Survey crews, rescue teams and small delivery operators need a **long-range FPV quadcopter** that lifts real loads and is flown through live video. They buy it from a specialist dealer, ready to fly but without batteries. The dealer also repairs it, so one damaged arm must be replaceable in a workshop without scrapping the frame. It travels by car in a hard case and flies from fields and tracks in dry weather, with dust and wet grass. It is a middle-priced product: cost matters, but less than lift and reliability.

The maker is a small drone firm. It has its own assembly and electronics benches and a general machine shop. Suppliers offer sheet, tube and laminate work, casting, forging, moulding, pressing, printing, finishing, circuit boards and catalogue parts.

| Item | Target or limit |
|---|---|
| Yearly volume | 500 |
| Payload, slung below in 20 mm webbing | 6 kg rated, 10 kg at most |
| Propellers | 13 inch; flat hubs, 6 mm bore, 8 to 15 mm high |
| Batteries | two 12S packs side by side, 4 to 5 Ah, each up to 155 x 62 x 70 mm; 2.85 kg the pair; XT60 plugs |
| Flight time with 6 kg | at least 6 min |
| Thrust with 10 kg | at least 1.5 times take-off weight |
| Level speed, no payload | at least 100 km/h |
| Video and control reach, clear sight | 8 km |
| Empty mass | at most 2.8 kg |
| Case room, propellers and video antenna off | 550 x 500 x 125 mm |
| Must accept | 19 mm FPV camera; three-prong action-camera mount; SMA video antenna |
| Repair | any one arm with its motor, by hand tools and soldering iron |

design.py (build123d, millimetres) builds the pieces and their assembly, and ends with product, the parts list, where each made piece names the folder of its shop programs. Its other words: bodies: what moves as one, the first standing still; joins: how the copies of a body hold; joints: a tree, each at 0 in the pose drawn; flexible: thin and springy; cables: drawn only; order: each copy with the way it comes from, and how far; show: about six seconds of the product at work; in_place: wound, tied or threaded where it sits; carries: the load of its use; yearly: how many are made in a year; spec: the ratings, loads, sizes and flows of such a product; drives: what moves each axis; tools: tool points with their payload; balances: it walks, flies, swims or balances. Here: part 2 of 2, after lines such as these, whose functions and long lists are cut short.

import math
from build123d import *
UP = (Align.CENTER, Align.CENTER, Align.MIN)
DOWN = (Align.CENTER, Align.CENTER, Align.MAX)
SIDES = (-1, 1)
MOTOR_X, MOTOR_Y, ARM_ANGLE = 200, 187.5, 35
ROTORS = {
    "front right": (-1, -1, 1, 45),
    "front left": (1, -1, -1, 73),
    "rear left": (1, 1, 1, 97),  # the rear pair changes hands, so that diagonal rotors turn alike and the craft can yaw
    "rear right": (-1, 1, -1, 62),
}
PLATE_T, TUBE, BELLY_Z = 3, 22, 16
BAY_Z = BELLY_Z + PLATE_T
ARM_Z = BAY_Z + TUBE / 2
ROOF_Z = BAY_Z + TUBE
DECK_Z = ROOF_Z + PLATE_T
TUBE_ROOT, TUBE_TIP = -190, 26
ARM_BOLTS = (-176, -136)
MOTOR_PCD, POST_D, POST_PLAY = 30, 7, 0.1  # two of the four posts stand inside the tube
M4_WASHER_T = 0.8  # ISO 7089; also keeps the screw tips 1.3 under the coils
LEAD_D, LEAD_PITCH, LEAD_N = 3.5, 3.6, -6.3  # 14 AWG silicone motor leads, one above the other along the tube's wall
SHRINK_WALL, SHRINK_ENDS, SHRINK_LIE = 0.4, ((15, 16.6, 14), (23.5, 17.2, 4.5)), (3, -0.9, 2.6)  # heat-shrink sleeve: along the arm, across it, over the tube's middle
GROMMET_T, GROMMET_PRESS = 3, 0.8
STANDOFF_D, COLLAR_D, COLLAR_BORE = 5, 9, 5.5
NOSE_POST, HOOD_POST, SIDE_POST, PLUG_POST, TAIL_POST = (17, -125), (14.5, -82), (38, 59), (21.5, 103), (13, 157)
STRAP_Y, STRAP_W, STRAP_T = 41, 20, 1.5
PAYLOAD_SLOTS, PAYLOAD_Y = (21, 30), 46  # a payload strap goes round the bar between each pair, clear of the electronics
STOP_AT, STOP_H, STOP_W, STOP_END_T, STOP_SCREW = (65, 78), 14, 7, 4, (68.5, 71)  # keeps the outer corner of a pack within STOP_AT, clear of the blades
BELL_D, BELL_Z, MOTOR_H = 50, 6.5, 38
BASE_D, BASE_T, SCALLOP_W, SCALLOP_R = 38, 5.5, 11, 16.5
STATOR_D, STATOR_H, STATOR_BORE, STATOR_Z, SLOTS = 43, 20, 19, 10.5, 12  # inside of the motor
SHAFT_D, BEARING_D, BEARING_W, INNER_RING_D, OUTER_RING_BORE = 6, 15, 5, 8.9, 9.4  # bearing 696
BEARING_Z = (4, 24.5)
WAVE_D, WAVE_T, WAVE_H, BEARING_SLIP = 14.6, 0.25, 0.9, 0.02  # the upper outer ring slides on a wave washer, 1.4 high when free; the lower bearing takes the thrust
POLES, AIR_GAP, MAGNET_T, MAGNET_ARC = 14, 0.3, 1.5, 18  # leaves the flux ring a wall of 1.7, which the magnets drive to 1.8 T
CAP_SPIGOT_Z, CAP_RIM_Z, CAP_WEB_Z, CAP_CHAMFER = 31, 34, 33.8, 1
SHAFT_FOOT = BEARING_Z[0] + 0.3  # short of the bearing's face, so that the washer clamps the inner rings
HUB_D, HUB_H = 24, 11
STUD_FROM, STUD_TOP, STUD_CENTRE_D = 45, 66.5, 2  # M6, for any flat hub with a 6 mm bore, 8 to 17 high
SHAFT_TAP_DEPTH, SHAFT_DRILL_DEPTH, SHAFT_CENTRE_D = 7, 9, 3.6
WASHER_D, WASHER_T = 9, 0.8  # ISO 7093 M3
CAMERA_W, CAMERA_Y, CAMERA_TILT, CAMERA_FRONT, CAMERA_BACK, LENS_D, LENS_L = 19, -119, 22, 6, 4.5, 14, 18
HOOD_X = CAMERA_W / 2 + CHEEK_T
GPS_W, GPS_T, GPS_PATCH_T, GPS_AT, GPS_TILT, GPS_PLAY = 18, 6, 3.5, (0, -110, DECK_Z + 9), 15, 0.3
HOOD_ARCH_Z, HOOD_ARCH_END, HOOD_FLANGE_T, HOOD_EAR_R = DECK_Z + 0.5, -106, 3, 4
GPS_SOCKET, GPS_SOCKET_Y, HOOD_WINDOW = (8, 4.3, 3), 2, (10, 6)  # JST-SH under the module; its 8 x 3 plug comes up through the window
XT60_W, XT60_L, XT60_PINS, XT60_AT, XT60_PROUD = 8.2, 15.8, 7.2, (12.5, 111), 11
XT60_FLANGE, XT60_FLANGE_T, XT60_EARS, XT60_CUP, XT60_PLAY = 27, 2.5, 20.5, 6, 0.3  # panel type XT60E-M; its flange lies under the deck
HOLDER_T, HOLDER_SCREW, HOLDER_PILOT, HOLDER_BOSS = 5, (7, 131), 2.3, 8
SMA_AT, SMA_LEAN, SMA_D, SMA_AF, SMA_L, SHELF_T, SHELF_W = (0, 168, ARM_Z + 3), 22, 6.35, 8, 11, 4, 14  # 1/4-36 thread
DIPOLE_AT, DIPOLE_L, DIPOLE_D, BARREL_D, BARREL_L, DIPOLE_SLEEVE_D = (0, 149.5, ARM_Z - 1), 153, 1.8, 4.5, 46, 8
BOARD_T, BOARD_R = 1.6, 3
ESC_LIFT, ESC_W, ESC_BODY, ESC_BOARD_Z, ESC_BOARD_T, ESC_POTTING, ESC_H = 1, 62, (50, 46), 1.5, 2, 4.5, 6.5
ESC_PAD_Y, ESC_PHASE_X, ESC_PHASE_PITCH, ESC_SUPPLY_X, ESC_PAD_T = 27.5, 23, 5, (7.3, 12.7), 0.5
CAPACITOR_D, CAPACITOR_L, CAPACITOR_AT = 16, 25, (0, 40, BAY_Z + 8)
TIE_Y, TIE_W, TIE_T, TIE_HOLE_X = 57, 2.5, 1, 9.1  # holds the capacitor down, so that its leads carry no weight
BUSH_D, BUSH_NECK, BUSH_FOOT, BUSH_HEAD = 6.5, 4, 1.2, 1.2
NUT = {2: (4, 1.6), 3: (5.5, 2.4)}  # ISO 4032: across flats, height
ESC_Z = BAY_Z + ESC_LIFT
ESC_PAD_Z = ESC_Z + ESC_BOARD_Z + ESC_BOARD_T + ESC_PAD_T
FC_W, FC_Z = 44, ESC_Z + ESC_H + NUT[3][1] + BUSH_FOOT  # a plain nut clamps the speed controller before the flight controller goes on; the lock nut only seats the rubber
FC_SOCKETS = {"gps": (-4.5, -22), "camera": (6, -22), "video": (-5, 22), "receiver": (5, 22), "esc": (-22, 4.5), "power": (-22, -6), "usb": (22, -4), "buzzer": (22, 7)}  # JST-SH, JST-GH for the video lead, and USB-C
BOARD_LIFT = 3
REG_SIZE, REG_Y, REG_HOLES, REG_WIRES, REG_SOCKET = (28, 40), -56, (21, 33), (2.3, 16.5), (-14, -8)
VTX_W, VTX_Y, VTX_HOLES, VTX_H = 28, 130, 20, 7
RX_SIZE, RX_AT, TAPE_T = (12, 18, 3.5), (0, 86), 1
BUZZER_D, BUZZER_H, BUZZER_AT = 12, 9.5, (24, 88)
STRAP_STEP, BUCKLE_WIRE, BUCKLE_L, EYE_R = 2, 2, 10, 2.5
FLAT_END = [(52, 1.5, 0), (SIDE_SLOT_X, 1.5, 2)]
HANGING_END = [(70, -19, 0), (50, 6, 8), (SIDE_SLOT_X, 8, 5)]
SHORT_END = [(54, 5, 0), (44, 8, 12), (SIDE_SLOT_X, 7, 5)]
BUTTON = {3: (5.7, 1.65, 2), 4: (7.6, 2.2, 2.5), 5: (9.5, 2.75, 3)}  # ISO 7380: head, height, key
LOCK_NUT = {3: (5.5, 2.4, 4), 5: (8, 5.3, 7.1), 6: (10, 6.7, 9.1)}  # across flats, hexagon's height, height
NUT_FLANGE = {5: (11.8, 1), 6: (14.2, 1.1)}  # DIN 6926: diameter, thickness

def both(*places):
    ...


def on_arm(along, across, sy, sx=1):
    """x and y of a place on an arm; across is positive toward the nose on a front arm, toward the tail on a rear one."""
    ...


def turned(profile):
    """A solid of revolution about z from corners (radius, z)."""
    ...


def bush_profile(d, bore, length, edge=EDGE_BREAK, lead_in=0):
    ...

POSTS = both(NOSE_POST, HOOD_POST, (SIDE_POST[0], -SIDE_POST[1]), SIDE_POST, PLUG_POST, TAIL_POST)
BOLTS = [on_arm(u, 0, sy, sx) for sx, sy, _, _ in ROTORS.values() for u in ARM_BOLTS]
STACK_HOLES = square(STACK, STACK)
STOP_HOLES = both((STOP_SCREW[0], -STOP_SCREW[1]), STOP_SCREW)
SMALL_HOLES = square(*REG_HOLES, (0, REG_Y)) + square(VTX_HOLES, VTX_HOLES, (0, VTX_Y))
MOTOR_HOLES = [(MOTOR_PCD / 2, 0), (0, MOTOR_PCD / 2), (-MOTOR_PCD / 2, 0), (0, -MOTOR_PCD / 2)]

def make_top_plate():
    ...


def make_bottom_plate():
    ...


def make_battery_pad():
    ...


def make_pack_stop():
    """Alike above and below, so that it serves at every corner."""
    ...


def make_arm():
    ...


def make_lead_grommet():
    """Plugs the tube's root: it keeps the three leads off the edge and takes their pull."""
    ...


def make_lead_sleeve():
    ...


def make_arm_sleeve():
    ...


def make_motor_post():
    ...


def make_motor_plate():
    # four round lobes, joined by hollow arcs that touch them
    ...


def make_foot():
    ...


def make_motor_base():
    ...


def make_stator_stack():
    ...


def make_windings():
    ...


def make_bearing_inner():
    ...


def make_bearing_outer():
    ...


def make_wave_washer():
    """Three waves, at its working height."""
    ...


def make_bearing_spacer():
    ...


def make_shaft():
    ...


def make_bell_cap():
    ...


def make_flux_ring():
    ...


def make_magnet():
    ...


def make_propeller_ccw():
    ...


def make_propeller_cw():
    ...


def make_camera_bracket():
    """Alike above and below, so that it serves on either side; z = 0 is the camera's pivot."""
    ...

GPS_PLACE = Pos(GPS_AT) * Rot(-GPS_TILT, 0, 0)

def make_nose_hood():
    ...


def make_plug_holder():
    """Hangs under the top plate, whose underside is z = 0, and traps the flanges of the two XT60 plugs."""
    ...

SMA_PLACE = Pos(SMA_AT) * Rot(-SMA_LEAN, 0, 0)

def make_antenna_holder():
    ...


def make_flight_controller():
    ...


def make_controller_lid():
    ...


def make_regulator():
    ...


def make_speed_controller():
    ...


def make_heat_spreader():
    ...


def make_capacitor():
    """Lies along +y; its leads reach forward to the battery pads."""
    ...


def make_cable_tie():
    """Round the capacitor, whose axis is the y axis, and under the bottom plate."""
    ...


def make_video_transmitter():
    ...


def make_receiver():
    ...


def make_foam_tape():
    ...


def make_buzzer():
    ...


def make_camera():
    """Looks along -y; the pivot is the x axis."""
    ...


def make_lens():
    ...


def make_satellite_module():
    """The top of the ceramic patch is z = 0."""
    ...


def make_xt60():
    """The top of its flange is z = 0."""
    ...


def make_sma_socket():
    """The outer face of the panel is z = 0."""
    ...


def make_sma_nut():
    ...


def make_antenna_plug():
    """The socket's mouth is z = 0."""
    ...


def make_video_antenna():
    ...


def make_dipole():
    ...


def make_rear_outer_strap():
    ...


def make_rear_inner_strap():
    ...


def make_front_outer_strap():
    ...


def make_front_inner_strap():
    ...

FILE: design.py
def make_buckle():
    """A wire ring; the bar that the strap is sewn round lies along y."""
    with BuildPart() as buckle:
        with BuildLine() as ring:
            w = STRAP_W / 2 + 2.5
            FilletPolyline((0, -w), (BUCKLE_L, -w), (BUCKLE_L, w), (0, w), radius=2, close=True)
        with BuildSketch(Plane.XZ):
            Circle(BUCKLE_WIRE / 2)
        sweep(path=ring.wire())
    return buckle.part


def make_standoff():
    with BuildPart() as standoff:
        add(turned(bush_profile(STANDOFF_D, 3, TUBE, 0.2)))
    return standoff.part


def make_spacer(d, bore, length):
    with BuildPart() as spacer:
        Cylinder(d / 2, length, align=UP)
        Hole(bore / 2)
    return spacer.part


def make_rubber_bush():
    neck, top = BUSH_FOOT + BOARD_T, BUSH_FOOT + BOARD_T + BUSH_HEAD
    with BuildPart() as bush:
        add(turned([(1.5, 0), (BUSH_D / 2, 0), (BUSH_D / 2, BUSH_FOOT), (BUSH_NECK / 2, BUSH_FOOT), (BUSH_NECK / 2, neck), (BUSH_D / 2 - 0.5, neck), (BUSH_D / 2 - 0.8, top), (1.5, top)]))
    return bush.part


def make_button_screw(d, length):
    head, high, key = BUTTON[d]
    with BuildPart() as screw:
        with BuildSketch(Plane.XZ):
            with BuildLine():
                Polyline((0.2 * head, high), (0, high), (0, -length), (0.38 * d, -length), (d / 2, 0.12 * d - length), (d / 2, 0), (head / 2, 0), (head / 2, 0.15 * high))
                RadiusArc((head / 2, 0.15 * high), (0.2 * head, high), -0.55 * head)
            make_face()
        revolve(axis=Axis.Z)
        with BuildSketch(Plane.XY.offset(high)):
            RegularPolygon(key / 2, 6, major_radius=False)
        extrude(amount=-0.65 * high, mode=Mode.SUBTRACT)
    return screw.part


def make_m2_screw(length):
    with BuildPart() as screw:
        add(turned([(0, -length), (0.76, -length), (1, 0.24 - length), (1, 0), (1.9, 0), (1.9, 1.8), (1.75, 2), (0, 2)]))
        with BuildSketch(Plane.XY.offset(2)):
            RegularPolygon(0.75, 6, major_radius=False)
        extrude(amount=-1.1, mode=Mode.SUBTRACT)
    return screw.part


def make_tapping_screw():
    with BuildPart() as screw:
        add(turned([(0, -9.5), (0.3, -9.5), (1.45, -7.2), (1.45, 0), (2.75, 0), (2.75, 1.4), (1.8, 2.4), (0, 2.4)]))
        with Locations((0, 0, 2.4)):
            with PolarLocations(0, 2, angular_range=180):
                Box(2.8, 0.7, 1.3, align=DOWN, mode=Mode.SUBTRACT)
    return screw.part


def make_lock_nut(d, flange=False):
    flats, hexagon, high = LOCK_NUT[d]
    with BuildPart() as nut:
        with BuildSketch():
            RegularPolygon(flats / 2, 6, major_radius=False)
        extrude(amount=hexagon)
        add(turned([(0, 0), (flats / 2, 0), (0.58 * flats, 0.1 * d), (0.58 * flats, hexagon - 0.1 * d), (flats / 2, hexagon), (0, hexagon)]), mode=Mode.INTERSECT)
        add(turned([(0, hexagon), (0.47 * flats, hexagon), (0.47 * flats, high - 0.1 * d), (0.4 * flats, high), (0, high)]))
        if flange:
            rim, thick = NUT_FLANGE[d]
            add(turned([(0, 0), (rim / 2, 0), (rim / 2, thick), (0.45 * flats, 2 * thick), (0, 2 * thick)]))
        Hole(d / 2)
    return nut.part


def make_nut(d):
    flats, high = NUT[d]
    with BuildPart() as nut:
        with BuildSketch():
            RegularPolygon(flats / 2, 6, major_radius=False)
            Circle(d / 2, mode=Mode.SUBTRACT)
        extrude(amount=high)
    return nut.part


# Places
FLIP, ABOUT = Rot(180, 0, 0), Rot(0, 0, 180)
STOPS = [Rot(0, 0, turn) * place for turn in (0, 180) for place in (Pos(0, 0, DECK_Z), Pos(0, 0, DECK_Z + STOP_H) * FLIP)]
ARMS = [Pos(sx * MOTOR_X, sy * MOTOR_Y) * Rot(0, 0, 90 * (1 - sx) + sx * sy * ARM_ANGLE) for sx, sy, _, _ in ROTORS.values()]
GROMMETS = [arm * Pos(TUBE_ROOT, 0, ARM_Z) * Rot(180 * (sx != sy), 0, 0) * Rot(0, 90, 0) for arm, (sx, sy, _, _) in zip(ARMS, ROTORS.values())]
MOTORS = [arm * Pos(0, 0, DECK_Z) for arm in ARMS]
BELLS = [Pos(sx * MOTOR_X, sy * MOTOR_Y, DECK_Z) * Rot(0, 0, angle) for sx, sy, _, angle in ROTORS.values()]
HUBS = {sense: [bell * Pos(0, 0, MOTOR_H + HUB_H / 2) for bell, row in zip(BELLS, ROTORS.values()) if row[2] == sense] for sense in SIDES}
MAGNETS = [Pos(0, 0, CAP_SPIGOT_Z - STATOR_H) * Rot(0, 0, (k + 0.5) * 360 / POLES - MAGNET_ARC / 2) for k in range(POLES)]
CAMERA_PLACE = Pos(0, CAMERA_Y, ARM_Z) * Rot(-CAMERA_TILT, 0, 0)
REAR, FRONT = Pos(0, STRAP_Y, DECK_Z), Pos(0, -STRAP_Y, DECK_Z) * ABOUT
BOARD_Z = BAY_Z + BOARD_LIFT


def shrink_plane(hand=1):
    """On an arm: z runs along the lead sleeve, x from lead to lead."""
    start, end, lie = (Vector(u, hand * n, z) for u, n, z in (*SHRINK_ENDS, SHRINK_LIE))
    way = (end - start).normalized()
    return Plane(start, x_dir=lie - way * lie.dot(way), z_dir=way)


def buckle_at(end, side, droop):
    return Pos(side * end[0][0], 0, end[0][1]) * Rot(0, 0, 90 * (1 - side)) * Rot(0, droop, 0)


if __name__ == "__main__":
    arm, sleeve, motor_plate, post, foot = make_arm(), make_arm_sleeve(), make_motor_plate(), make_motor_post(), make_foot()
    base, stack, windings, inner, outer = make_motor_base(), make_stator_stack(), make_windings(), make_bearing_inner(), make_bearing_outer()
    shaft, cap, ring, magnet, ccw, cw = make_shaft(), make_bell_cap(), make_flux_ring(), make_magnet(), make_propeller_ccw(), make_propeller_cw()
    spacer, standoff, bracket, xt60, buckle, bush = make_bearing_spacer(), make_standoff(), make_camera_bracket(), make_xt60(), make_buckle(), make_rubber_bush()
    arm_bolt, motor_screw, stack_screw = make_button_screw(5, 40), make_button_screw(4, 35), make_button_screw(3, 22)
    plate_screw, shaft_screw = make_button_screw(3, 10), make_button_screw(3, 6)
    board_screw, camera_screw, tapping_screw = make_m2_screw(10), make_m2_screw(6), make_tapping_screw()
    arm_nut, prop_nut, stack_nut, board_nut = make_lock_nut(5, flange=True), make_lock_nut(6, flange=True), make_lock_nut(3), make_nut(2)
    washer, stack_spacer, board_spacer = make_spacer(WASHER_D, 3.2, WASHER_T), make_spacer(6, 3.2, ESC_LIFT), make_spacer(4, 2.2, BOARD_LIFT)
    motor_washer, grommet, clamp_nut = make_spacer(9, 4.3, M4_WASHER_T), make_lead_grommet(), make_nut(3)
    lead_sleeve, wave_washer, pack_stop = make_lead_sleeve(), make_wave_washer(), make_pack_stop()
    assembly = Compound(children=[
        Pos(0, 0, BELLY_Z) * make_bottom_plate(),  # Bottom plate-1
        Pos(0, 0, ROOF_Z) * make_top_plate(),  # Top plate-1
        Pos(0, 0, DECK_Z) * make_battery_pad(),  # Battery pad-1
        *[place * pack_stop for place in STOPS],  # Pack stop
        *[Pos(x, y, ROOF_Z) * FLIP * tapping_screw for x, y in STOP_HOLES],  # Stop screw
        *[Pos(x, y, BAY_Z) * standoff for x, y in POSTS],  # Standoff
        *[Pos(x, y, BELLY_Z) * FLIP * plate_screw for x, y in POSTS],  # Plate screw
        *[Pos(x, y, DECK_Z) * plate_screw for x, y in POSTS if y != HOOD_POST[1]],  # Plate screw
        *[place * Pos(0, 0, ARM_Z) * arm for place in ARMS],  # Arm
        *[Pos(x, y, BAY_Z) * sleeve for x, y in BOLTS],  # Arm sleeve
        *[Pos(x, y, BELLY_Z) * FLIP * arm_bolt for x, y in BOLTS],  # Arm bolt
        *[Pos(x, y, DECK_Z) * arm_nut for x, y in BOLTS],  # Arm nut
        *[place * Pos(0, 0, z) * motor_plate for place in ARMS for z in (BELLY_Z, ROOF_Z)],  # Motor plate
        *[place * Pos(x, y, BAY_Z) * post for place in ARMS for x, y in MOTOR_HOLES],  # Motor post
        *[place * Pos(x, y, BELLY_Z - M4_WASHER_T) * motor_washer for place in ARMS for x, y in MOTOR_HOLES],  # Motor washer
        *[place * Pos(x, y, BELLY_Z - M4_WASHER_T) * FLIP * motor_screw for place in ARMS for x, y in MOTOR_HOLES],  # Motor screw
        *[place * foot for place in ARMS],  # Foot
        *[place * grommet for place in GROMMETS],  # Lead grommet
        *[place * Pos(0, 0, ARM_Z) * shrink_plane(sx * sy).location * lead_sleeve for place, (sx, sy, _, _) in zip(ARMS, ROTORS.values())],  # Lead sleeve
        *[place * base for place in MOTORS],  # Motor base
        *[place * Pos(0, 0, STATOR_Z) * stack for place in MOTORS],  # Stator stack
        *[place * Pos(0, 0, STATOR_Z) * windings for place in MOTORS],  # Stator windings
        *[place * Pos(0, 0, z) * outer for place in MOTORS for z in BEARING_Z],  # Bearing outer ring
        *[place * Pos(0, 0, z) * inner for place in MOTORS for z in BEARING_Z],  # Bearing inner ring
        *[place * Pos(0, 0, BEARING_Z[0] + BEARING_W) * spacer for place in MOTORS],  # Bearing spacer
        *[place * Pos(0, 0, BEARING_Z[1] - WAVE_H) * wave_washer for place in MOTORS],  # Wave washer
        *[place * shaft for place in BELLS],  # Motor shaft
        *[place * cap for place in BELLS],  # Bell cap
        *[place * Pos(0, 0, BELL_Z) * ring for place in BELLS],  # Flux ring
        *[place * seat * magnet for place in BELLS for seat in MAGNETS],  # Magnet
        *[place * Pos(0, 0, BEARING_Z[0] - WASHER_T) * washer for place in BELLS],  # Shaft washer
        *[place * Pos(0, 0, BEARING_Z[0] - WASHER_T) * FLIP * shaft_screw for place in BELLS],  # Shaft screw
        *[place * ccw for place in HUBS[1]],  # Propeller CCW
        *[place * cw for place in HUBS[-1]],  # Propeller CW
        *[place * Pos(0, 0, MOTOR_H + HUB_H) * prop_nut for place in BELLS],  # Propeller nut
        *[Pos(x, y, BELLY_Z) * FLIP * stack_screw for x, y in STACK_HOLES],  # Stack screw
        *[Pos(x, y, BAY_Z) * stack_spacer for x, y in STACK_HOLES],  # Stack spacer
        Pos(0, 0, ESC_Z) * make_speed_controller(),  # Speed controller-1
        Pos(0, 0, ESC_Z + ESC_POTTING) * make_heat_spreader(),  # Heat spreader-1
        Pos(CAPACITOR_AT) * make_capacitor(),  # Capacitor-1
        Pos(0, TIE_Y, CAPACITOR_AT[2]) * make_cable_tie(),  # Cable tie-1
        *[Pos(x, y, ESC_Z + ESC_H) * clamp_nut for x, y in STACK_HOLES],  # Clamp nut
        *[Pos(x, y, FC_Z - BUSH_FOOT) * bush for x, y in STACK_HOLES],  # Rubber bush
        Pos(0, 0, FC_Z) * make_flight_controller(),  # Flight controller-1
        Pos(0, 0, FC_Z + BOARD_T) * make_controller_lid(),  # Controller lid-1
        *[Pos(x, y, FC_Z + BOARD_T + BUSH_HEAD) * stack_nut for x, y in STACK_HOLES],  # Stack nut
        *[Pos(x, y, BELLY_Z) * FLIP * board_screw for x, y in SMALL_HOLES],  # Board screw
        *[Pos(x, y, BAY_Z) * board_spacer for x, y in SMALL_HOLES],  # Board spacer
        Pos(0, REG_Y, BOARD_Z) * make_regulator(),  # Regulator-1
        Pos(0, VTX_Y, BOARD_Z) * make_video_transmitter(),  # Video transmitter-1
        *[Pos(x, y, BOARD_Z + BOARD_T) * board_nut for x, y in SMALL_HOLES],  # Board nut
        Pos(*RX_AT, BAY_Z) * make_foam_tape(),  # Foam tape-1
        Pos(*RX_AT, BAY_Z + TAPE_T) * make_receiver(),  # Receiver-1
        Pos(*BUZZER_AT, BAY_Z) * make_buzzer(),  # Buzzer-1
        *[Pos(0, 0, ARM_Z) * Rot(0, turn, 0) * bracket for turn in (180, 0)],  # Camera bracket
        CAMERA_PLACE * make_camera(),  # Camera-1
        CAMERA_PLACE * make_lens(),  # Camera lens-1
        *[Pos(side * HOOD_X, CAMERA_Y, ARM_Z) * Rot(0, side * 90, 0) * camera_screw for side in SIDES],  # Camera screw
        Pos(0, 0, 0) * make_nose_hood(),  # Nose hood-1
        *[Pos(x, y, DECK_Z + HOOD_FLANGE_T) * plate_screw for x, y in both(HOOD_POST)],  # Hood screw
        GPS_PLACE * make_satellite_module(),  # Satellite module-1
        Pos(0, 0, ROOF_Z) * make_plug_holder(),  # Plug holder-1
        *[Pos(x, y, ROOF_Z) * Rot(0, 0, 180 * (x > 0)) * xt60 for x, y in both(XT60_AT)],  # Battery plug
        *[Pos(x, y, DECK_Z) * tapping_screw for x, y in both(HOLDER_SCREW)],  # Holder screw
        Pos(0, 0, 0) * make_antenna_holder(),  # Antenna holder-1
        SMA_PLACE * make_sma_socket(),  # SMA socket-1
        SMA_PLACE * make_sma_nut(),  # SMA nut-1
        SMA_PLACE * Pos(0, 0, SMA_L - SHELF_T) * make_antenna_plug(),  # Antenna plug-1
        SMA_PLACE * Pos(0, 0, SMA_L - SHELF_T) * make_video_antenna(),  # Video antenna-1
        Pos(DIPOLE_AT) * make_dipole(),  # Receiver antenna-1
        REAR * make_rear_outer_strap(),  # Rear outer strap-1
        REAR * make_rear_inner_strap(),  # Rear inner strap-1
        FRONT * make_front_outer_strap(),  # Front outer strap-1
        FRONT * make_front_inner_strap(),  # Front inner strap-1
        REAR * buckle_at(HANGING_END, -1, 50) * buckle,  # Buckle-1
        REAR * buckle_at(FLAT_END, 1, 0) * buckle,  # Buckle-2
        FRONT * buckle_at(SHORT_END, -1, 95) * buckle,  # Buckle-3
        FRONT * buckle_at(FLAT_END, 1, 0) * buckle,  # Buckle-4
    ])


def copies(piece, count, unit=0):
    """The names of the count copies of a piece that belong to unit 0, 1, 2 ..."""
    return [f"{piece}-{unit * count + k + 1}" for k in range(count)]


def thread(d, pitch, start, end, male=False):
    return {"male": male, "d": d, "pitch": pitch, "from": list(start), "to": list(end)}


def headings(points, first, last):
    ways = [((b - a).normalized() + (c - b).normalized()) for a, b, c in zip(points, points[1:], points[2:])]
    return [w.normalized() for w in (Vector(first) if first else points[1] - points[0], *ways, Vector(last) if last else points[-1] - points[-2])]


def cable(d, finish, points, first=None, last=None):
    """A lead on the frame, led smoothly through its points."""
    points = [Vector(p) for p in points]
    return {"d": d, "finish": finish, "through": [["frame", [round(v, 2) for v in p], [round(v, 3) for v in w]] for p, w in zip(points, headings(points, first, last))]}


CORE_D, SH_PITCH, GH_PITCH = 0.7, 1, 1.25  # each core lies on its pin of the JST-SH or JST-GH socket


def harness(colours, points, first, last=None, across=None, pitch=SH_PITCH, twist=0):
    """Cores of 30 AWG side by side, in the order of the pins: the lowest lies on the right, seen out of the socket. They start level and turn by twist, unless across says how they lie."""
    points, colours = [Vector(p) for p in points], colours.split()
    rolls = [twist * k / (len(points) - 1) for k in range(len(points))]
    sideways = [Vector(across) if across else Vector(0, 0, 1).cross(way).normalized().rotate(Axis((0, 0, 0), way), roll) for way, roll in zip(headings(points, first, last), rolls)]
    return [cable(CORE_D, f"{colour} rubber", [p + side * pitch * (k - (len(colours) - 1) / 2) for p, side in zip(points, sideways)], first, last) for k, colour in enumerate(colours)]


# Motor leads. Rows: along the arm, across it, height over the tube's middle, and the step from one lead to the next
STACKED = (0, 0, LEAD_PITCH)
IN_SLEEVE = [(*shrink_plane().from_local_coords((0, 0, share * math.dist(*SHRINK_ENDS))), tuple(shrink_plane().x_dir * LEAD_PITCH)) for share in (0, 0.2, 0.8, 1)]
LEAD_WAY = [
    (9.8, 9.8, 21, (2.55, -2.55, 0)), *IN_SLEEVE, (29.5, 16.3, 0.6, (1, -0.3, 3.5)),
    (32.5, 11.5, 0, STACKED), (33, 3, 0, STACKED), (27, -4.6, 0, STACKED), (MOTOR_PCD / 2, LEAD_N, 0, STACKED), (-10, LEAD_N, 0, STACKED),
    (ARM_BOLTS[1] + 20, LEAD_N, 0, STACKED), (ARM_BOLTS[0], LEAD_N, 0, STACKED), (TUBE_ROOT + GROMMET_T, LEAD_N, 0, STACKED), (TUBE_ROOT - 2, LEAD_N, 0, STACKED),
]


def motor_lead(sx, sy, k):
    inside = [(*on_arm(u + k * du, n + k * dn, sy, sx), ARM_Z + z + k * dz) for u, n, z, (du, dn, dz) in LEAD_WAY]
    x, z = ESC_PHASE_X + k * ESC_PHASE_PITCH, ESC_PAD_Z + LEAD_D / 2
    outside = [(sx * (31 + k), sy * (60 - k), ARM_Z + LEAD_PITCH * k - 0.5), (sx * (x + 1), sy * 43, z + 1 + k), (sx * x, sy * ESC_PAD_Y, z)]
    return cable(LEAD_D, "black rubber", inside + outside, last=(0, -sy, 0))


def bay(*points):
    """Points whose height counts from the floor of the bay."""
    return [(x, y, BAY_Z + z) for x, y, z in points]


def socket(name):
    return (*FC_SOCKETS[name], FC_Z + BOARD_T + 1.5)


CUP_Z = ROOF_Z - HOLDER_T - XT60_CUP / 2 - 0.5
CUP_FRONT, CUP_REAR = XT60_AT[1] - XT60_PINS / 2, XT60_AT[1] + XT60_PINS / 2
SUPPLY_D = 5  # 10 AWG
SUPPLY_Z = ESC_PAD_Z + SUPPLY_D / 2


def supply_leads(side, finish):
    """One pole, to the pad on that side: from the front cup of the plug on that side, and across from the rear cup of the other."""
    x, (inner, outer), over = XT60_AT[0], ESC_SUPPLY_X, CUP_Z - 0.3
    straight = [(x, CUP_FRONT - 1.7, CUP_Z), (13.5, 84, 28), (14, 64, SUPPLY_Z), (14, 40, SUPPLY_Z), (outer, ESC_PAD_Y, SUPPLY_Z)]
    across = [(1.7 - x, CUP_REAR, CUP_Z), (-5.5, 104, CUP_Z - 1 - side), (0, 88, 30.3 - 2.8 * side), (8.5, 73, over - 0.5), (11.5, 58, over), (10.5, 42, over - 0.5), (inner, ESC_PAD_Y, SUPPLY_Z)]
    return [cable(SUPPLY_D, finish, [(side * x, y, z) for x, y, z in way]) for way in (straight, across)]


REG_TOP = BOARD_Z + BOARD_T
PROPELLERS = ["Propeller CCW-1", "Propeller CW-1", "Propeller CCW-2", "Propeller CW-2"]
STRAPS = ["Rear outer strap-1", "Rear inner strap-1", "Front outer strap-1", "Front inner strap-1"]
ABOVE, BELOW = [0, 0, 1], [0, 0, -1]
SMA_WAY = [0, math.sin(math.radians(SMA_LEAN)), math.cos(math.radians(SMA_LEAN))]
GPS_WAY = [0, math.sin(math.radians(GPS_TILT)), math.cos(math.radians(GPS_TILT))]


def put(names, way=None, travel=30):
    names = [names] if isinstance(names, str) else names
    return {"put": names, "from": list(way), "travel": travel} if way else {"put": names}


def arm_steps(k):
    """Builds rotor, motor and arm k aside."""
    n, (sx, sy, _, _) = k + 1, list(ROTORS.values())[k]
    outward = [sx * math.cos(math.radians(ARM_ANGLE)), sy * math.sin(math.radians(ARM_ANGLE)), 0]
    low, high = zip(copies("Bearing outer ring", 2, k), copies("Bearing inner ring", 2, k))
    rotor = [put(f"Bell cap-{n}"), put(f"Motor shaft-{n}", BELOW, 40), put(f"Flux ring-{n}", BELOW, 35), put(copies("Magnet", POLES, k), BELOW, 35)]
    motor = [  # the rotor is balanced to G2.5, with putty between its magnets, before it goes in
        put(f"Motor base-{n}"), put(list(low), BELOW, 15), put(f"Bearing spacer-{n}", ABOVE, 25), put(f"Wave washer-{n}", ABOVE, 10), put(list(high), ABOVE, 10),
        put([f"Stator stack-{n}", f"Stator windings-{n}"], ABOVE),
        {"group": f"rotor {n}", "steps": rotor}, put(f"@rotor {n}", ABOVE, 40), put(f"Shaft washer-{n}", BELOW, 10), put(f"Shaft screw-{n}", BELOW, 15),
    ]
    lower, upper = copies("Motor plate", 2, k)
    return [
        put(f"Arm-{n}"), put(copies("Arm sleeve", 2, k), ABOVE), put(f"Foot-{n}", outward, 25), put(lower, BELOW, 10), put(copies("Motor post", 4, k), ABOVE), put(upper, ABOVE, 10),
        {"group": f"motor {n}", "steps": motor}, put(f"@motor {n}", ABOVE, 10), put(copies("Motor washer", 4, k), BELOW, 10), put(copies("Motor screw", 4, k), BELOW, 40),
        put(f"Lead grommet-{n}", [-v for v in outward], 10), {"put": [f"Lead sleeve-{n}"], "in_place": "threaded"},
    ]


BLACK, BRIGHT = "#161618 plastic", "zinc steel"
PLATE = "aluminium 7075-T6"
TUBING = "aluminium 6061-T6"
MOUNT = "PA12"
STATOR = "wound brushless motor stator 4320, 12 slots, 350 KV, 44.4 V 77 A"
ESC = "potted 4-in-1 brushless speed controller 12S 50.4 V, 4 x 80 A, IP67, with current sensor and 1000 uF 63 V capacitor"
CAMERA = "FPV camera 19 mm, 5 V 0.5 W"
WHIP = "5.8 GHz video antenna 150 mm with SMA plug"
STRAP = "hook and loop battery strap 20 x 330 with steel buckle"

product = {
    "name": "13-inch long-range FPV quadcopter",
    "yearly": 500,
    "pieces": {
        "Bottom plate": {"folder": "bottom_plate", "material": PLATE, "finish": "black anodised"},
        "Top plate": {"folder": "top_plate", "material": PLATE, "finish": "black anodised"},
        "Arm": {"folder": "arm", "material": TUBING, "finish": "black anodised"},
        "Motor plate": {"folder": "motor_plate", "material": PLATE, "finish": "black anodised"},
        "Battery pad": {"folder": "battery_pad", "material": "rubber EPDM", "finish": "#26272b rubber"},
        "Lead grommet": {"folder": "lead_grommet", "material": "rubber EPDM", "finish": "black rubber"},
        "Arm sleeve": {"folder": "arm_sleeve", "material": "aluminium 6061-T6", "finish": "aluminium"},
        "Motor post": {"folder": "motor_post", "material": "aluminium 6061-T6", "finish": "black anodised"},
        "Foot": {"folder": "foot", "material": "TPU", "finish": BLACK},
        "Motor base": {"folder": "motor_base", "material": "aluminium 6061-T6", "finish": "black anodised", "threads": [thread(4, 0.7, (x, y, 0), (x, y, BASE_T)) for x, y in MOTOR_HOLES]},
        "Motor shaft": {"folder": "motor_shaft", "material": "stainless steel 420", "finish": "stainless steel",
                        "threads": [thread(6, 1, (0, 0, STUD_FROM), (0, 0, STUD_TOP), True), thread(3, 0.5, (0, 0, SHAFT_FOOT), (0, 0, SHAFT_FOOT + SHAFT_TAP_DEPTH))]},
        "Bearing spacer": {"folder": "bearing_spacer", "material": "aluminium 6061-T6", "finish": "aluminium"},
        "Bell cap": {"folder": "bell_cap", "material": "aluminium 6061-T6", "finish": "black anodised"},
        "Flux ring": {"folder": "flux_ring", "material": "mild steel S235", "finish": "black paint"},
        "Propeller CCW": {"folder": "propeller_ccw", "material": "PA6-GF30", "finish": "#2a2b2e plastic"},
        "Propeller CW": {"folder": "propeller_cw", "material": "PA6-GF30", "finish": "#2a2b2e plastic"},
        "Camera bracket": {"folder": "camera_bracket", "material": MOUNT, "finish": BLACK},
        "Nose hood": {"folder": "nose_hood", "material": MOUNT, "finish": BLACK},
        "Plug holder": {"folder": "plug_holder", "material": MOUNT, "finish": BLACK},
        "Antenna holder": {"folder": "antenna_holder", "material": MOUNT, "finish": BLACK},
        "Pack stop": {"folder": "pack_stop", "material": MOUNT, "finish": BLACK},
        "Flight controller": {"folder": "flight_controller", "material": "FR4", "finish": "black"},
        "Controller lid": {"folder": "controller_lid", "material": "aluminium 6061-T6", "finish": "grey anodised"},
        "Regulator": {"folder": "regulator", "material": "FR4", "finish": "black"},
        "Stator stack": {"bought": STATOR, "material": "electrical steel", "finish": "#3d5a4a paint", "grams": 88},
        "Stator windings": {"bought": STATOR, "material": "copper", "finish": "copper", "grams": 56},
        "Magnet": {"bought": "neodymium arc magnet N45SH 20 x 7 x 1.5 for a brushless motor rotor", "material": "neodymium", "finish": "nickel", "grams": 1.56},
        "Bearing outer ring": {"bought": "BEARING 696"},
        "Bearing inner ring": {"bought": "BEARING 696"},
        "Wave washer": {"bought": "wave spring washer for bearing 696, 14.6 x 12 x 0.25, 20 N", "material": "spring steel", "finish": "bright steel", "grams": 0.11, "flexible": True},
        "Lead sleeve": {"bought": "heat-shrink sleeve 9.5, polyolefin, 13 long", "material": "plastic", "finish": BLACK, "grams": 0.15, "flexible": True},

        "Speed controller": {"bought": ESC, "material": "epoxy", "finish": BLACK, "grams": 48},
        "Heat spreader": {"bought": ESC, "material": "aluminium", "finish": "grey anodised", "grams": 13},
        "Capacitor": {"bought": ESC, "material": "aluminium", "finish": "#20283a plastic", "grams": 8},
        "Video transmitter": {"bought": "5.8 GHz video transmitter, 7 to 28 V, 2.5 W radio, with heat sink", "material": "aluminium", "finish": "black anodised", "grams": 14},
        "Receiver": {"bought": "915 MHz radio receiver module, 5 V 0.5 W, sleeved", "material": "plastic", "finish": BLACK, "grams": 2},
        "Satellite module": {"bought": "GNSS receiver module 18 x 18 with patch antenna and compass, 5 V 0.2 W", "material": "ceramic", "finish": "#f1ebe4 paint", "grams": 7},
        "Camera": {"bought": CAMERA, "material": "plastic", "finish": BLACK, "grams": 8, "threads": [thread(2, 0.4, (side * CAMERA_W / 2, 0, 0), (side * (CAMERA_W / 2 - 4), 0, 0)) for side in SIDES]},
        "Camera lens": {"bought": CAMERA, "material": "glass", "finish": "#1a2233 plastic", "grams": 0.2},
        "Buzzer": {"bought": "active buzzer 12 mm, 5 V 30 mA, with leads", "material": "plastic", "finish": BLACK, "grams": 2},
        "Battery plug": {"bought": "XT60E-M panel connector, male, 60 A, 130 A peak", "material": "nylon and brass", "finish": "#f0b616 plastic", "grams": 5},
        "SMA socket": {"bought": "SMA bulkhead socket with coaxial pigtail", "material": "brass", "finish": "gold", "grams": 3, "threads": [thread(SMA_D, 0.706, (0, 0, -SHELF_T), (0, 0, SMA_L - SHELF_T), True)]},
        "SMA nut": {"bought": "SMA panel nut 1/4-36", "material": "brass", "finish": "gold", "grams": 0.4, "threads": [thread(SMA_D, 0.706, (0, 0, 0), (0, 0, 2))]},
        "Antenna plug": {"bought": WHIP, "material": "brass", "finish": "nickel", "grams": 3, "threads": [thread(SMA_D, 0.706, (0, 0, -4), (0, 0, 0))]},
        "Video antenna": {"bought": WHIP, "material": "plastic", "finish": BLACK, "grams": 7},
        "Receiver antenna": {"bought": "915 MHz T dipole antenna with coaxial lead", "material": "rubber", "finish": "black rubber", "grams": 3},
        **{name[:-2]: {"bought": STRAP, "material": "fabric", "finish": "#202125 fabric", "grams": 9} for name in STRAPS},
        "Buckle": {"bought": STRAP, "material": "steel", "finish": "nickel", "grams": 1.7},
        "Foam tape": {"bought": "double-sided foam tape 10 x 16 x 1", "material": "foam", "finish": "grey", "grams": 0.1},
        "Rubber bush": {"bought": "silicone damping grommet M3 for a 4 mm hole", "material": "silicone", "finish": "#c8452f rubber", "grams": 0.2},
        "Standoff": {"bought": "aluminium round spacer M3 x 22, threaded, outside 5", "material": "aluminium", "finish": "black anodised", "grams": 0.8, "threads": [thread(3, 0.5, (0, 0, 0), (0, 0, TUBE))]},
        "Stack spacer": {"bought": "round spacer M3 x 1, bore 3.2, outside 6, nylon", "material": "nylon", "finish": BLACK, "grams": 0.05},
        "Board spacer": {"bought": "round spacer M2 x 3, bore 2.2, outside 4, nylon", "material": "nylon", "finish": BLACK, "grams": 0.03},
        "Arm bolt": {"bought": "ISO7380 M5x40", "finish": BRIGHT},
        "Arm nut": {"bought": "nylon-insert flange nut M5, DIN 6926", "material": "steel", "finish": BRIGHT, "grams": 2.3, "threads": [thread(5, 0.8, (0, 0, 0), (0, 0, LOCK_NUT[5][1]))]},
        "Motor screw": {"bought": "ISO7380 M4x35", "finish": "blackened steel"},
        "Motor washer": {"bought": "ISO7089 M4", "finish": "blackened steel"},
        "Plate screw": {"bought": "ISO7380 M3x10", "finish": "blackened steel"},
        "Hood screw": {"bought": "ISO7380 M3x10", "finish": "blackened steel"},
        "Shaft screw": {"bought": "ISO7380 M3x6"},
        "Shaft washer": {"bought": "large or penny washer ISO7093 M3, 9 x 0.8, zinc steel", "material": "steel", "finish": BRIGHT, "grams": 0.35},
        "Propeller nut": {"bought": "nylon-insert flange nut M6, DIN 6926", "material": "steel", "finish": BRIGHT, "grams": 4, "threads": [thread(6, 1, (0, 0, 0), (0, 0, LOCK_NUT[6][1]))]},
        "Stack screw": {"bought": "ISO7380 M3x22", "finish": "blackened steel"},
        "Clamp nut": {"bought": "ISO4032 M3"},
        "Cable tie": {"bought": "nylon cable tie 100 x 2.5", "material": "nylon", "finish": BLACK, "grams": 0.25},
        "Stack nut": {"bought": "ISO10511 M3"},
        "Board screw": {"bought": "ISO4762 M2x10", "finish": "blackened steel"},
        "Board nut": {"bought": "ISO4032 M2"},
        "Camera screw": {"bought": "ISO4762 M2x6", "finish": "blackened steel"},
        "Holder screw": {"bought": "TAPPING 2.9x9.5", "finish": "blackened steel"},
        "Stop screw": {"bought": "TAPPING 2.9x9.5", "finish": "blackened steel"},
    },
    "bodies": {
        "frame": ["Bottom plate-1"],
        **{f"{name} rotor": [
            f"Motor shaft-{k + 1}", f"Bell cap-{k + 1}", f"Flux ring-{k + 1}", *copies("Magnet", POLES, k), *copies("Bearing inner ring", 2, k),
            f"Bearing spacer-{k + 1}", f"Shaft washer-{k + 1}", f"Shaft screw-{k + 1}", PROPELLERS[k], f"Propeller nut-{k + 1}",
        ] for k, name in enumerate(ROTORS)},
    },
    # Every machine screw that has no lock nut goes in with removable thread locker; shaft and lower bearing are pressed with retaining compound.
    # The straps have no join: each is captive in two slots of the top plate.
    "joins": [
        *[join for k in range(4) for join in (
            [f"Stator stack-{k + 1}", f"Motor base-{k + 1}", "glue"],
            [f"Motor shaft-{k + 1}", f"Bell cap-{k + 1}", "press"],
            [f"Flux ring-{k + 1}", f"Bell cap-{k + 1}", "glue"],
            [f"Shaft screw-{k + 1}", f"Motor shaft-{k + 1}", "glue"],  # removable thread locker, which a key undoes
            [f"Foot-{k + 1}", f"Arm-{k + 1}", "press"],  # and pinned by the outer motor post
            [f"Lead grommet-{k + 1}", f"Arm-{k + 1}", "press"],
            *[[name, f"Flux ring-{k + 1}", "glue"] for name in copies("Magnet", POLES, k)],
            [copies("Bearing outer ring", 2, k)[0], f"Motor base-{k + 1}", "press"],
            *[[name, f"Arm-{k + 1}", "glue"] for name in copies("Arm sleeve", 2, k)],
        )],
        ["Controller lid-1", "Flight controller-1", "glue"],
        ["Cable tie-1", "Capacitor-1", "tie"],
        ["Battery pad-1", "Top plate-1", "glue"],
        ["Foam tape-1", "Bottom plate-1", "glue"],
        ["Receiver-1", "Foam tape-1", "glue"],
        ["Buzzer-1", "Bottom plate-1", "glue"],
        ["Satellite module-1", "Nose hood-1", "glue"],
        ["Receiver antenna-1", "Antenna holder-1", "glue"],
    ],
    "joints": [{"name": name, "type": "hinge", "on": "frame", "moves": f"{name} rotor", "at": [sx * MOTOR_X, sy * MOTOR_Y, DECK_Z], "axis": [0, 0, sense]} for name, (sx, sy, sense, _) in ROTORS.items()],
    # 350 rpm a volt is 0.027 N m an ampere: 40 A rated, 77 A at 11,840 rpm
    "drives": [{"joint": name, "by": [f"Stator stack-{k + 1}", f"Magnet-{k * POLES + 1}"], "rated": 1.1, "peak": 2.1, "speed": 11840 * 6, "brake": False} for k, name in enumerate(ROTORS)],
    "tools": [{"on": "Bottom plate-1", "at": [0, 0, BELLY_Z], "payload_kg": 6}],  # rated, 10 kg at most; it hangs in straps from the four bars
    "balances": True,
    # Rails
    #   44.4 V (50.4 full): two equally charged 12S packs of 4000 to 5000 mAh in parallel, each on its own XT60 and its own pair of 10 AWG leads to the speed controller
    #     a plug carries 22 A in a hover with 6 kg, 35 A with 10 kg, and 54 A with all four motors at rated torque (27 A from the packs for 40 A in the windings)
    #     by the speed controller's current sensor, the flight controller holds the sum to 120 A, and to 260 A for 10 s, which gives twice the weight with 10 kg
    #   10 V, 1 A drawn, two contacts a pole: regulator, behind a 2 A fuse, from the speed controller's pads; feeds the flight controller and through it the video transmitter (0.8 A)
    #   5 V 1 A and 3.3 V 0.5 A: on the flight controller; receiver, satellite module, camera and buzzer, and its own chips
    # Loads
    #   motors: one 80 A channel of the speed controller each, three 14 AWG leads through foot and tube; no brakes, no encoders
    #   speed controller: four DShot signals and the current sense, six cores in 8-pin JST-SH plugs from the flight controller
    #   camera 3-pin, satellite module 6-pin, receiver 4-pin, buzzer 2-pin: JST-SH on the flight controller
    #   video transmitter: 4-pin JST-GH on the flight controller, so that no 5 V lead fits its 10 V socket
    #   flight controller: boot button under the left vent of the deck, USB-C, with a TVS array, between the plates on the left
    #   stop: the radio's arming switch stops the four channels, and a lost link starts the satellite rescue; pulling both XT60 isolates the craft
    "cables": [
        *[motor_lead(sx, sy, k) for sx, sy, _, _ in ROTORS.values() for k in (-1, 0, 1)],
        *supply_leads(-1, "red rubber"), *supply_leads(1, "black rubber"),
        *[cable(1.6, finish, [(side * 3, -ESC_PAD_Y, ESC_PAD_Z + 0.8), (side * 3, -33, ESC_PAD_Z + 1.2), (side * REG_WIRES[0], REG_Y + REG_WIRES[1], REG_TOP + 0.5)], (0, -1, 0)) for side, finish in zip(SIDES, ("red rubber", "black rubber"))],
        *harness("black white yellow orange green blue", [socket("esc"), *bay((-30, 4.5, 15), (-35, 4.5, 10.5), (-31, 4.5, 6.2))], (-1, 0, 0), (1, 0, 0), across=(0, -1, 0)),
        *harness("red red black black white", [socket("power"), *bay((-28, -12, 15), (-26, -28, 16), (-20, -45, 16), (-20, -59, 9)), (REG_SOCKET[0], REG_Y + REG_SOCKET[1], REG_TOP + 1.5)], (-1, 0, 0), (1, 0, 0), twist=180),  # both sockets face one way: half a turn brings pin 1 to pin 1
        *harness("red black yellow", [socket("camera"), *bay((6, -45, 15), (5, -90, 12), (0, -106, 7.5)), (CAMERA_PLACE * Pos(0, CAMERA_BACK, 0)).position], (0, -1, 0), across=(1, 0, 0)),
        *harness("red black yellow white green blue", [socket("gps"), *bay((-4.5, -45, 15), (-3, -90, 16), (0, -103, 17.5), (0, -109.5, 21)), (GPS_PLACE * Pos(0, GPS_SOCKET_Y, -GPS_T - GPS_SOCKET[2])).position], (0, -1, 0), GPS_WAY, across=(1, 0, 0)),
        *harness("red black yellow white", [socket("video"), *bay((-7, 34, 18), (-13, 56, 18), (-19, 76, 11), (-15, 93, 3), (-5, 107, 3.5), (-3, VTX_Y - VTX_W / 2 + 0.5, 5))], (0, 1, 0), (0, 1, 0), pitch=GH_PITCH),
        *harness("red black yellow white", [socket("receiver"), *bay((6, 36, 17.5), (5.5, 63, 17.5), (1, 71, 10), (2, RX_AT[1] - RX_SIZE[1] / 2, 3))], (0, 1, 0), (0, 1, 0)),
        *harness("red black", [socket("buzzer"), *bay((27, 13, 15), (22, 35, 17), (19.5, 60, 14), (BUZZER_AT[0], BUZZER_AT[1] - BUZZER_D / 2, 5))], (1, 0, 0), (0, 1, 0)),
        cable(1.2, "black rubber", bay((2, RX_AT[1] + RX_SIZE[1] / 2, 2.5), (2.5, 112, 1.5), (2.5, 140, 1.5), (1.5, 146, 4.5), (0, 147.6, 8.6)), (0, 1, 0)),
        cable(1.8, "#b8734a rubber", [*bay((-2, VTX_Y + VTX_W / 2, 3.8), (-2, 153, 3.8)), (SMA_PLACE * Pos(0, -2.2, -SHELF_T - 5)).position], (0, 1, 0)),
    ],
    # The bottom plate lies in a nest whose pegs hold the screws and bolts up and keep them from turning; a jig holds tube, plates and posts under each motor.
    # The motor leads are drawn through foot and tube before the posts go in, and each XT60 gets its two leads on the bench.
    # All leads are soldered or plugged to the boards before the deck goes on; the satellite lead is plugged into its module last, above the hood.
    "order": [
        put("Bottom plate-1"),
        put(copies("Plate screw", 12), BELOW, 15),
        put(copies("Standoff", 12), ABOVE, 15),
        put(copies("Stack screw", 4), BELOW),
        put(copies("Stack spacer", 4), ABOVE),
        put(["Speed controller-1", "Heat spreader-1", "Capacitor-1"], ABOVE),
        put(copies("Clamp nut", 4), ABOVE, 15),
        {"put": ["Cable tie-1"], "in_place": "tied"},
        {"group": "flight controller", "steps": [put("Flight controller-1"), put("Controller lid-1", ABOVE, 10), put(copies("Rubber bush", 4), BELOW, 10)]},
        put("@flight controller", ABOVE),
        put(copies("Stack nut", 4), ABOVE, 10),
        put(copies("Board screw", 8), BELOW, 15),
        put(copies("Board spacer", 8), ABOVE, 15),
        put(["Regulator-1", "Video transmitter-1", "Foam tape-1", "Buzzer-1"], ABOVE),
        put(copies("Board nut", 8), ABOVE, 10),
        put("Receiver-1", ABOVE),
        {"group": "camera", "steps": [
            put(["Camera-1", "Camera lens-1"]), put("Camera bracket-1", (-1, 0, 0), 10), put("Camera bracket-2", (1, 0, 0), 10),
            put("Camera screw-1", (-1, 0, 0), 15), put("Camera screw-2", (1, 0, 0), 15),
        ]},
        put("@camera", ABOVE),
        put("Plug holder-1", ABOVE),
        put(copies("Battery plug", 2), ABOVE, 15),
        {"group": "antenna holder", "steps": [put("Antenna holder-1"), put("SMA socket-1", [-v for v in SMA_WAY], 15), put("SMA nut-1", SMA_WAY, 15), put("Receiver antenna-1", (1, 0, 0), 105)]},
        put("@antenna holder", ABOVE),
        put(copies("Arm bolt", 8), BELOW, 45),
        *[step for k in range(4) for step in ({"group": f"arm {k + 1}", "steps": arm_steps(k)}, put(f"@arm {k + 1}", ABOVE, 60))],
        {"group": "deck", "steps": [
            put("Top plate-1"), put(copies("Pack stop", 4), ABOVE, 10), put(copies("Stop screw", 4), BELOW, 15), put("Battery pad-1", ABOVE, 10),
            put(copies("Buckle", 4), ABOVE, 40),  # each is sewn into its strap and comes with it, as the tail is drawn through the slots
            *[{"put": [name], "in_place": "threaded"} for name in STRAPS],
        ]},
        put("@deck", ABOVE, 30),
        put(copies("Arm nut", 8), ABOVE, 20),
        put([f"Plate screw-{k}" for k in range(13, 23)] + copies("Holder screw", 2), ABOVE, 15),
        put("Nose hood-1", ABOVE, 15),
        put(copies("Hood screw", 2), ABOVE, 20),
        put("Satellite module-1", GPS_WAY, 15),
        put(["Antenna plug-1", "Video antenna-1"], SMA_WAY, 15),
        put(PROPELLERS, ABOVE, 35),  # each balanced, by scraping its heavy blade
        put(copies("Propeller nut", 4), ABOVE, 25),  # 3 N m: 25 MPa under the flange, and the two faces hold 6 N m
    ],
    "show": [
        {"move": {name: 360 for name in ROTORS}, "seconds": 1.5},
        {"move": {name: 1800 for name in ROTORS}, "seconds": 2, "steady": True},
        {"move": {name: 1800 + 900 + 360 * sy for name, (_, sy, _, _) in ROTORS.items()}, "seconds": 1.25, "steady": True},
        {"move": {name: 3600 + 360 * sy + 360 * sense for name, (_, sy, sense, _) in ROTORS.items()}, "seconds": 1.25, "steady": True},
    ],
    "carries": [{"on": ["Battery pad-1"], "newtons": 28}],
    "spec": {
        "grams": 2200,
        "volts": 44.4,
        "loads": [
            *[{"on": f"Motor base-{k + 1}", "newtons": 85, "way": ABOVE} for k in range(4)],  # full thrust
            {"on": "Bottom plate-1", "newtons": 98, "way": BELOW, "at": [sum(PAYLOAD_SLOTS) / 2, PAYLOAD_Y, BELLY_Z]},  # the heaviest payload, all at one bar
        ],
    },
}
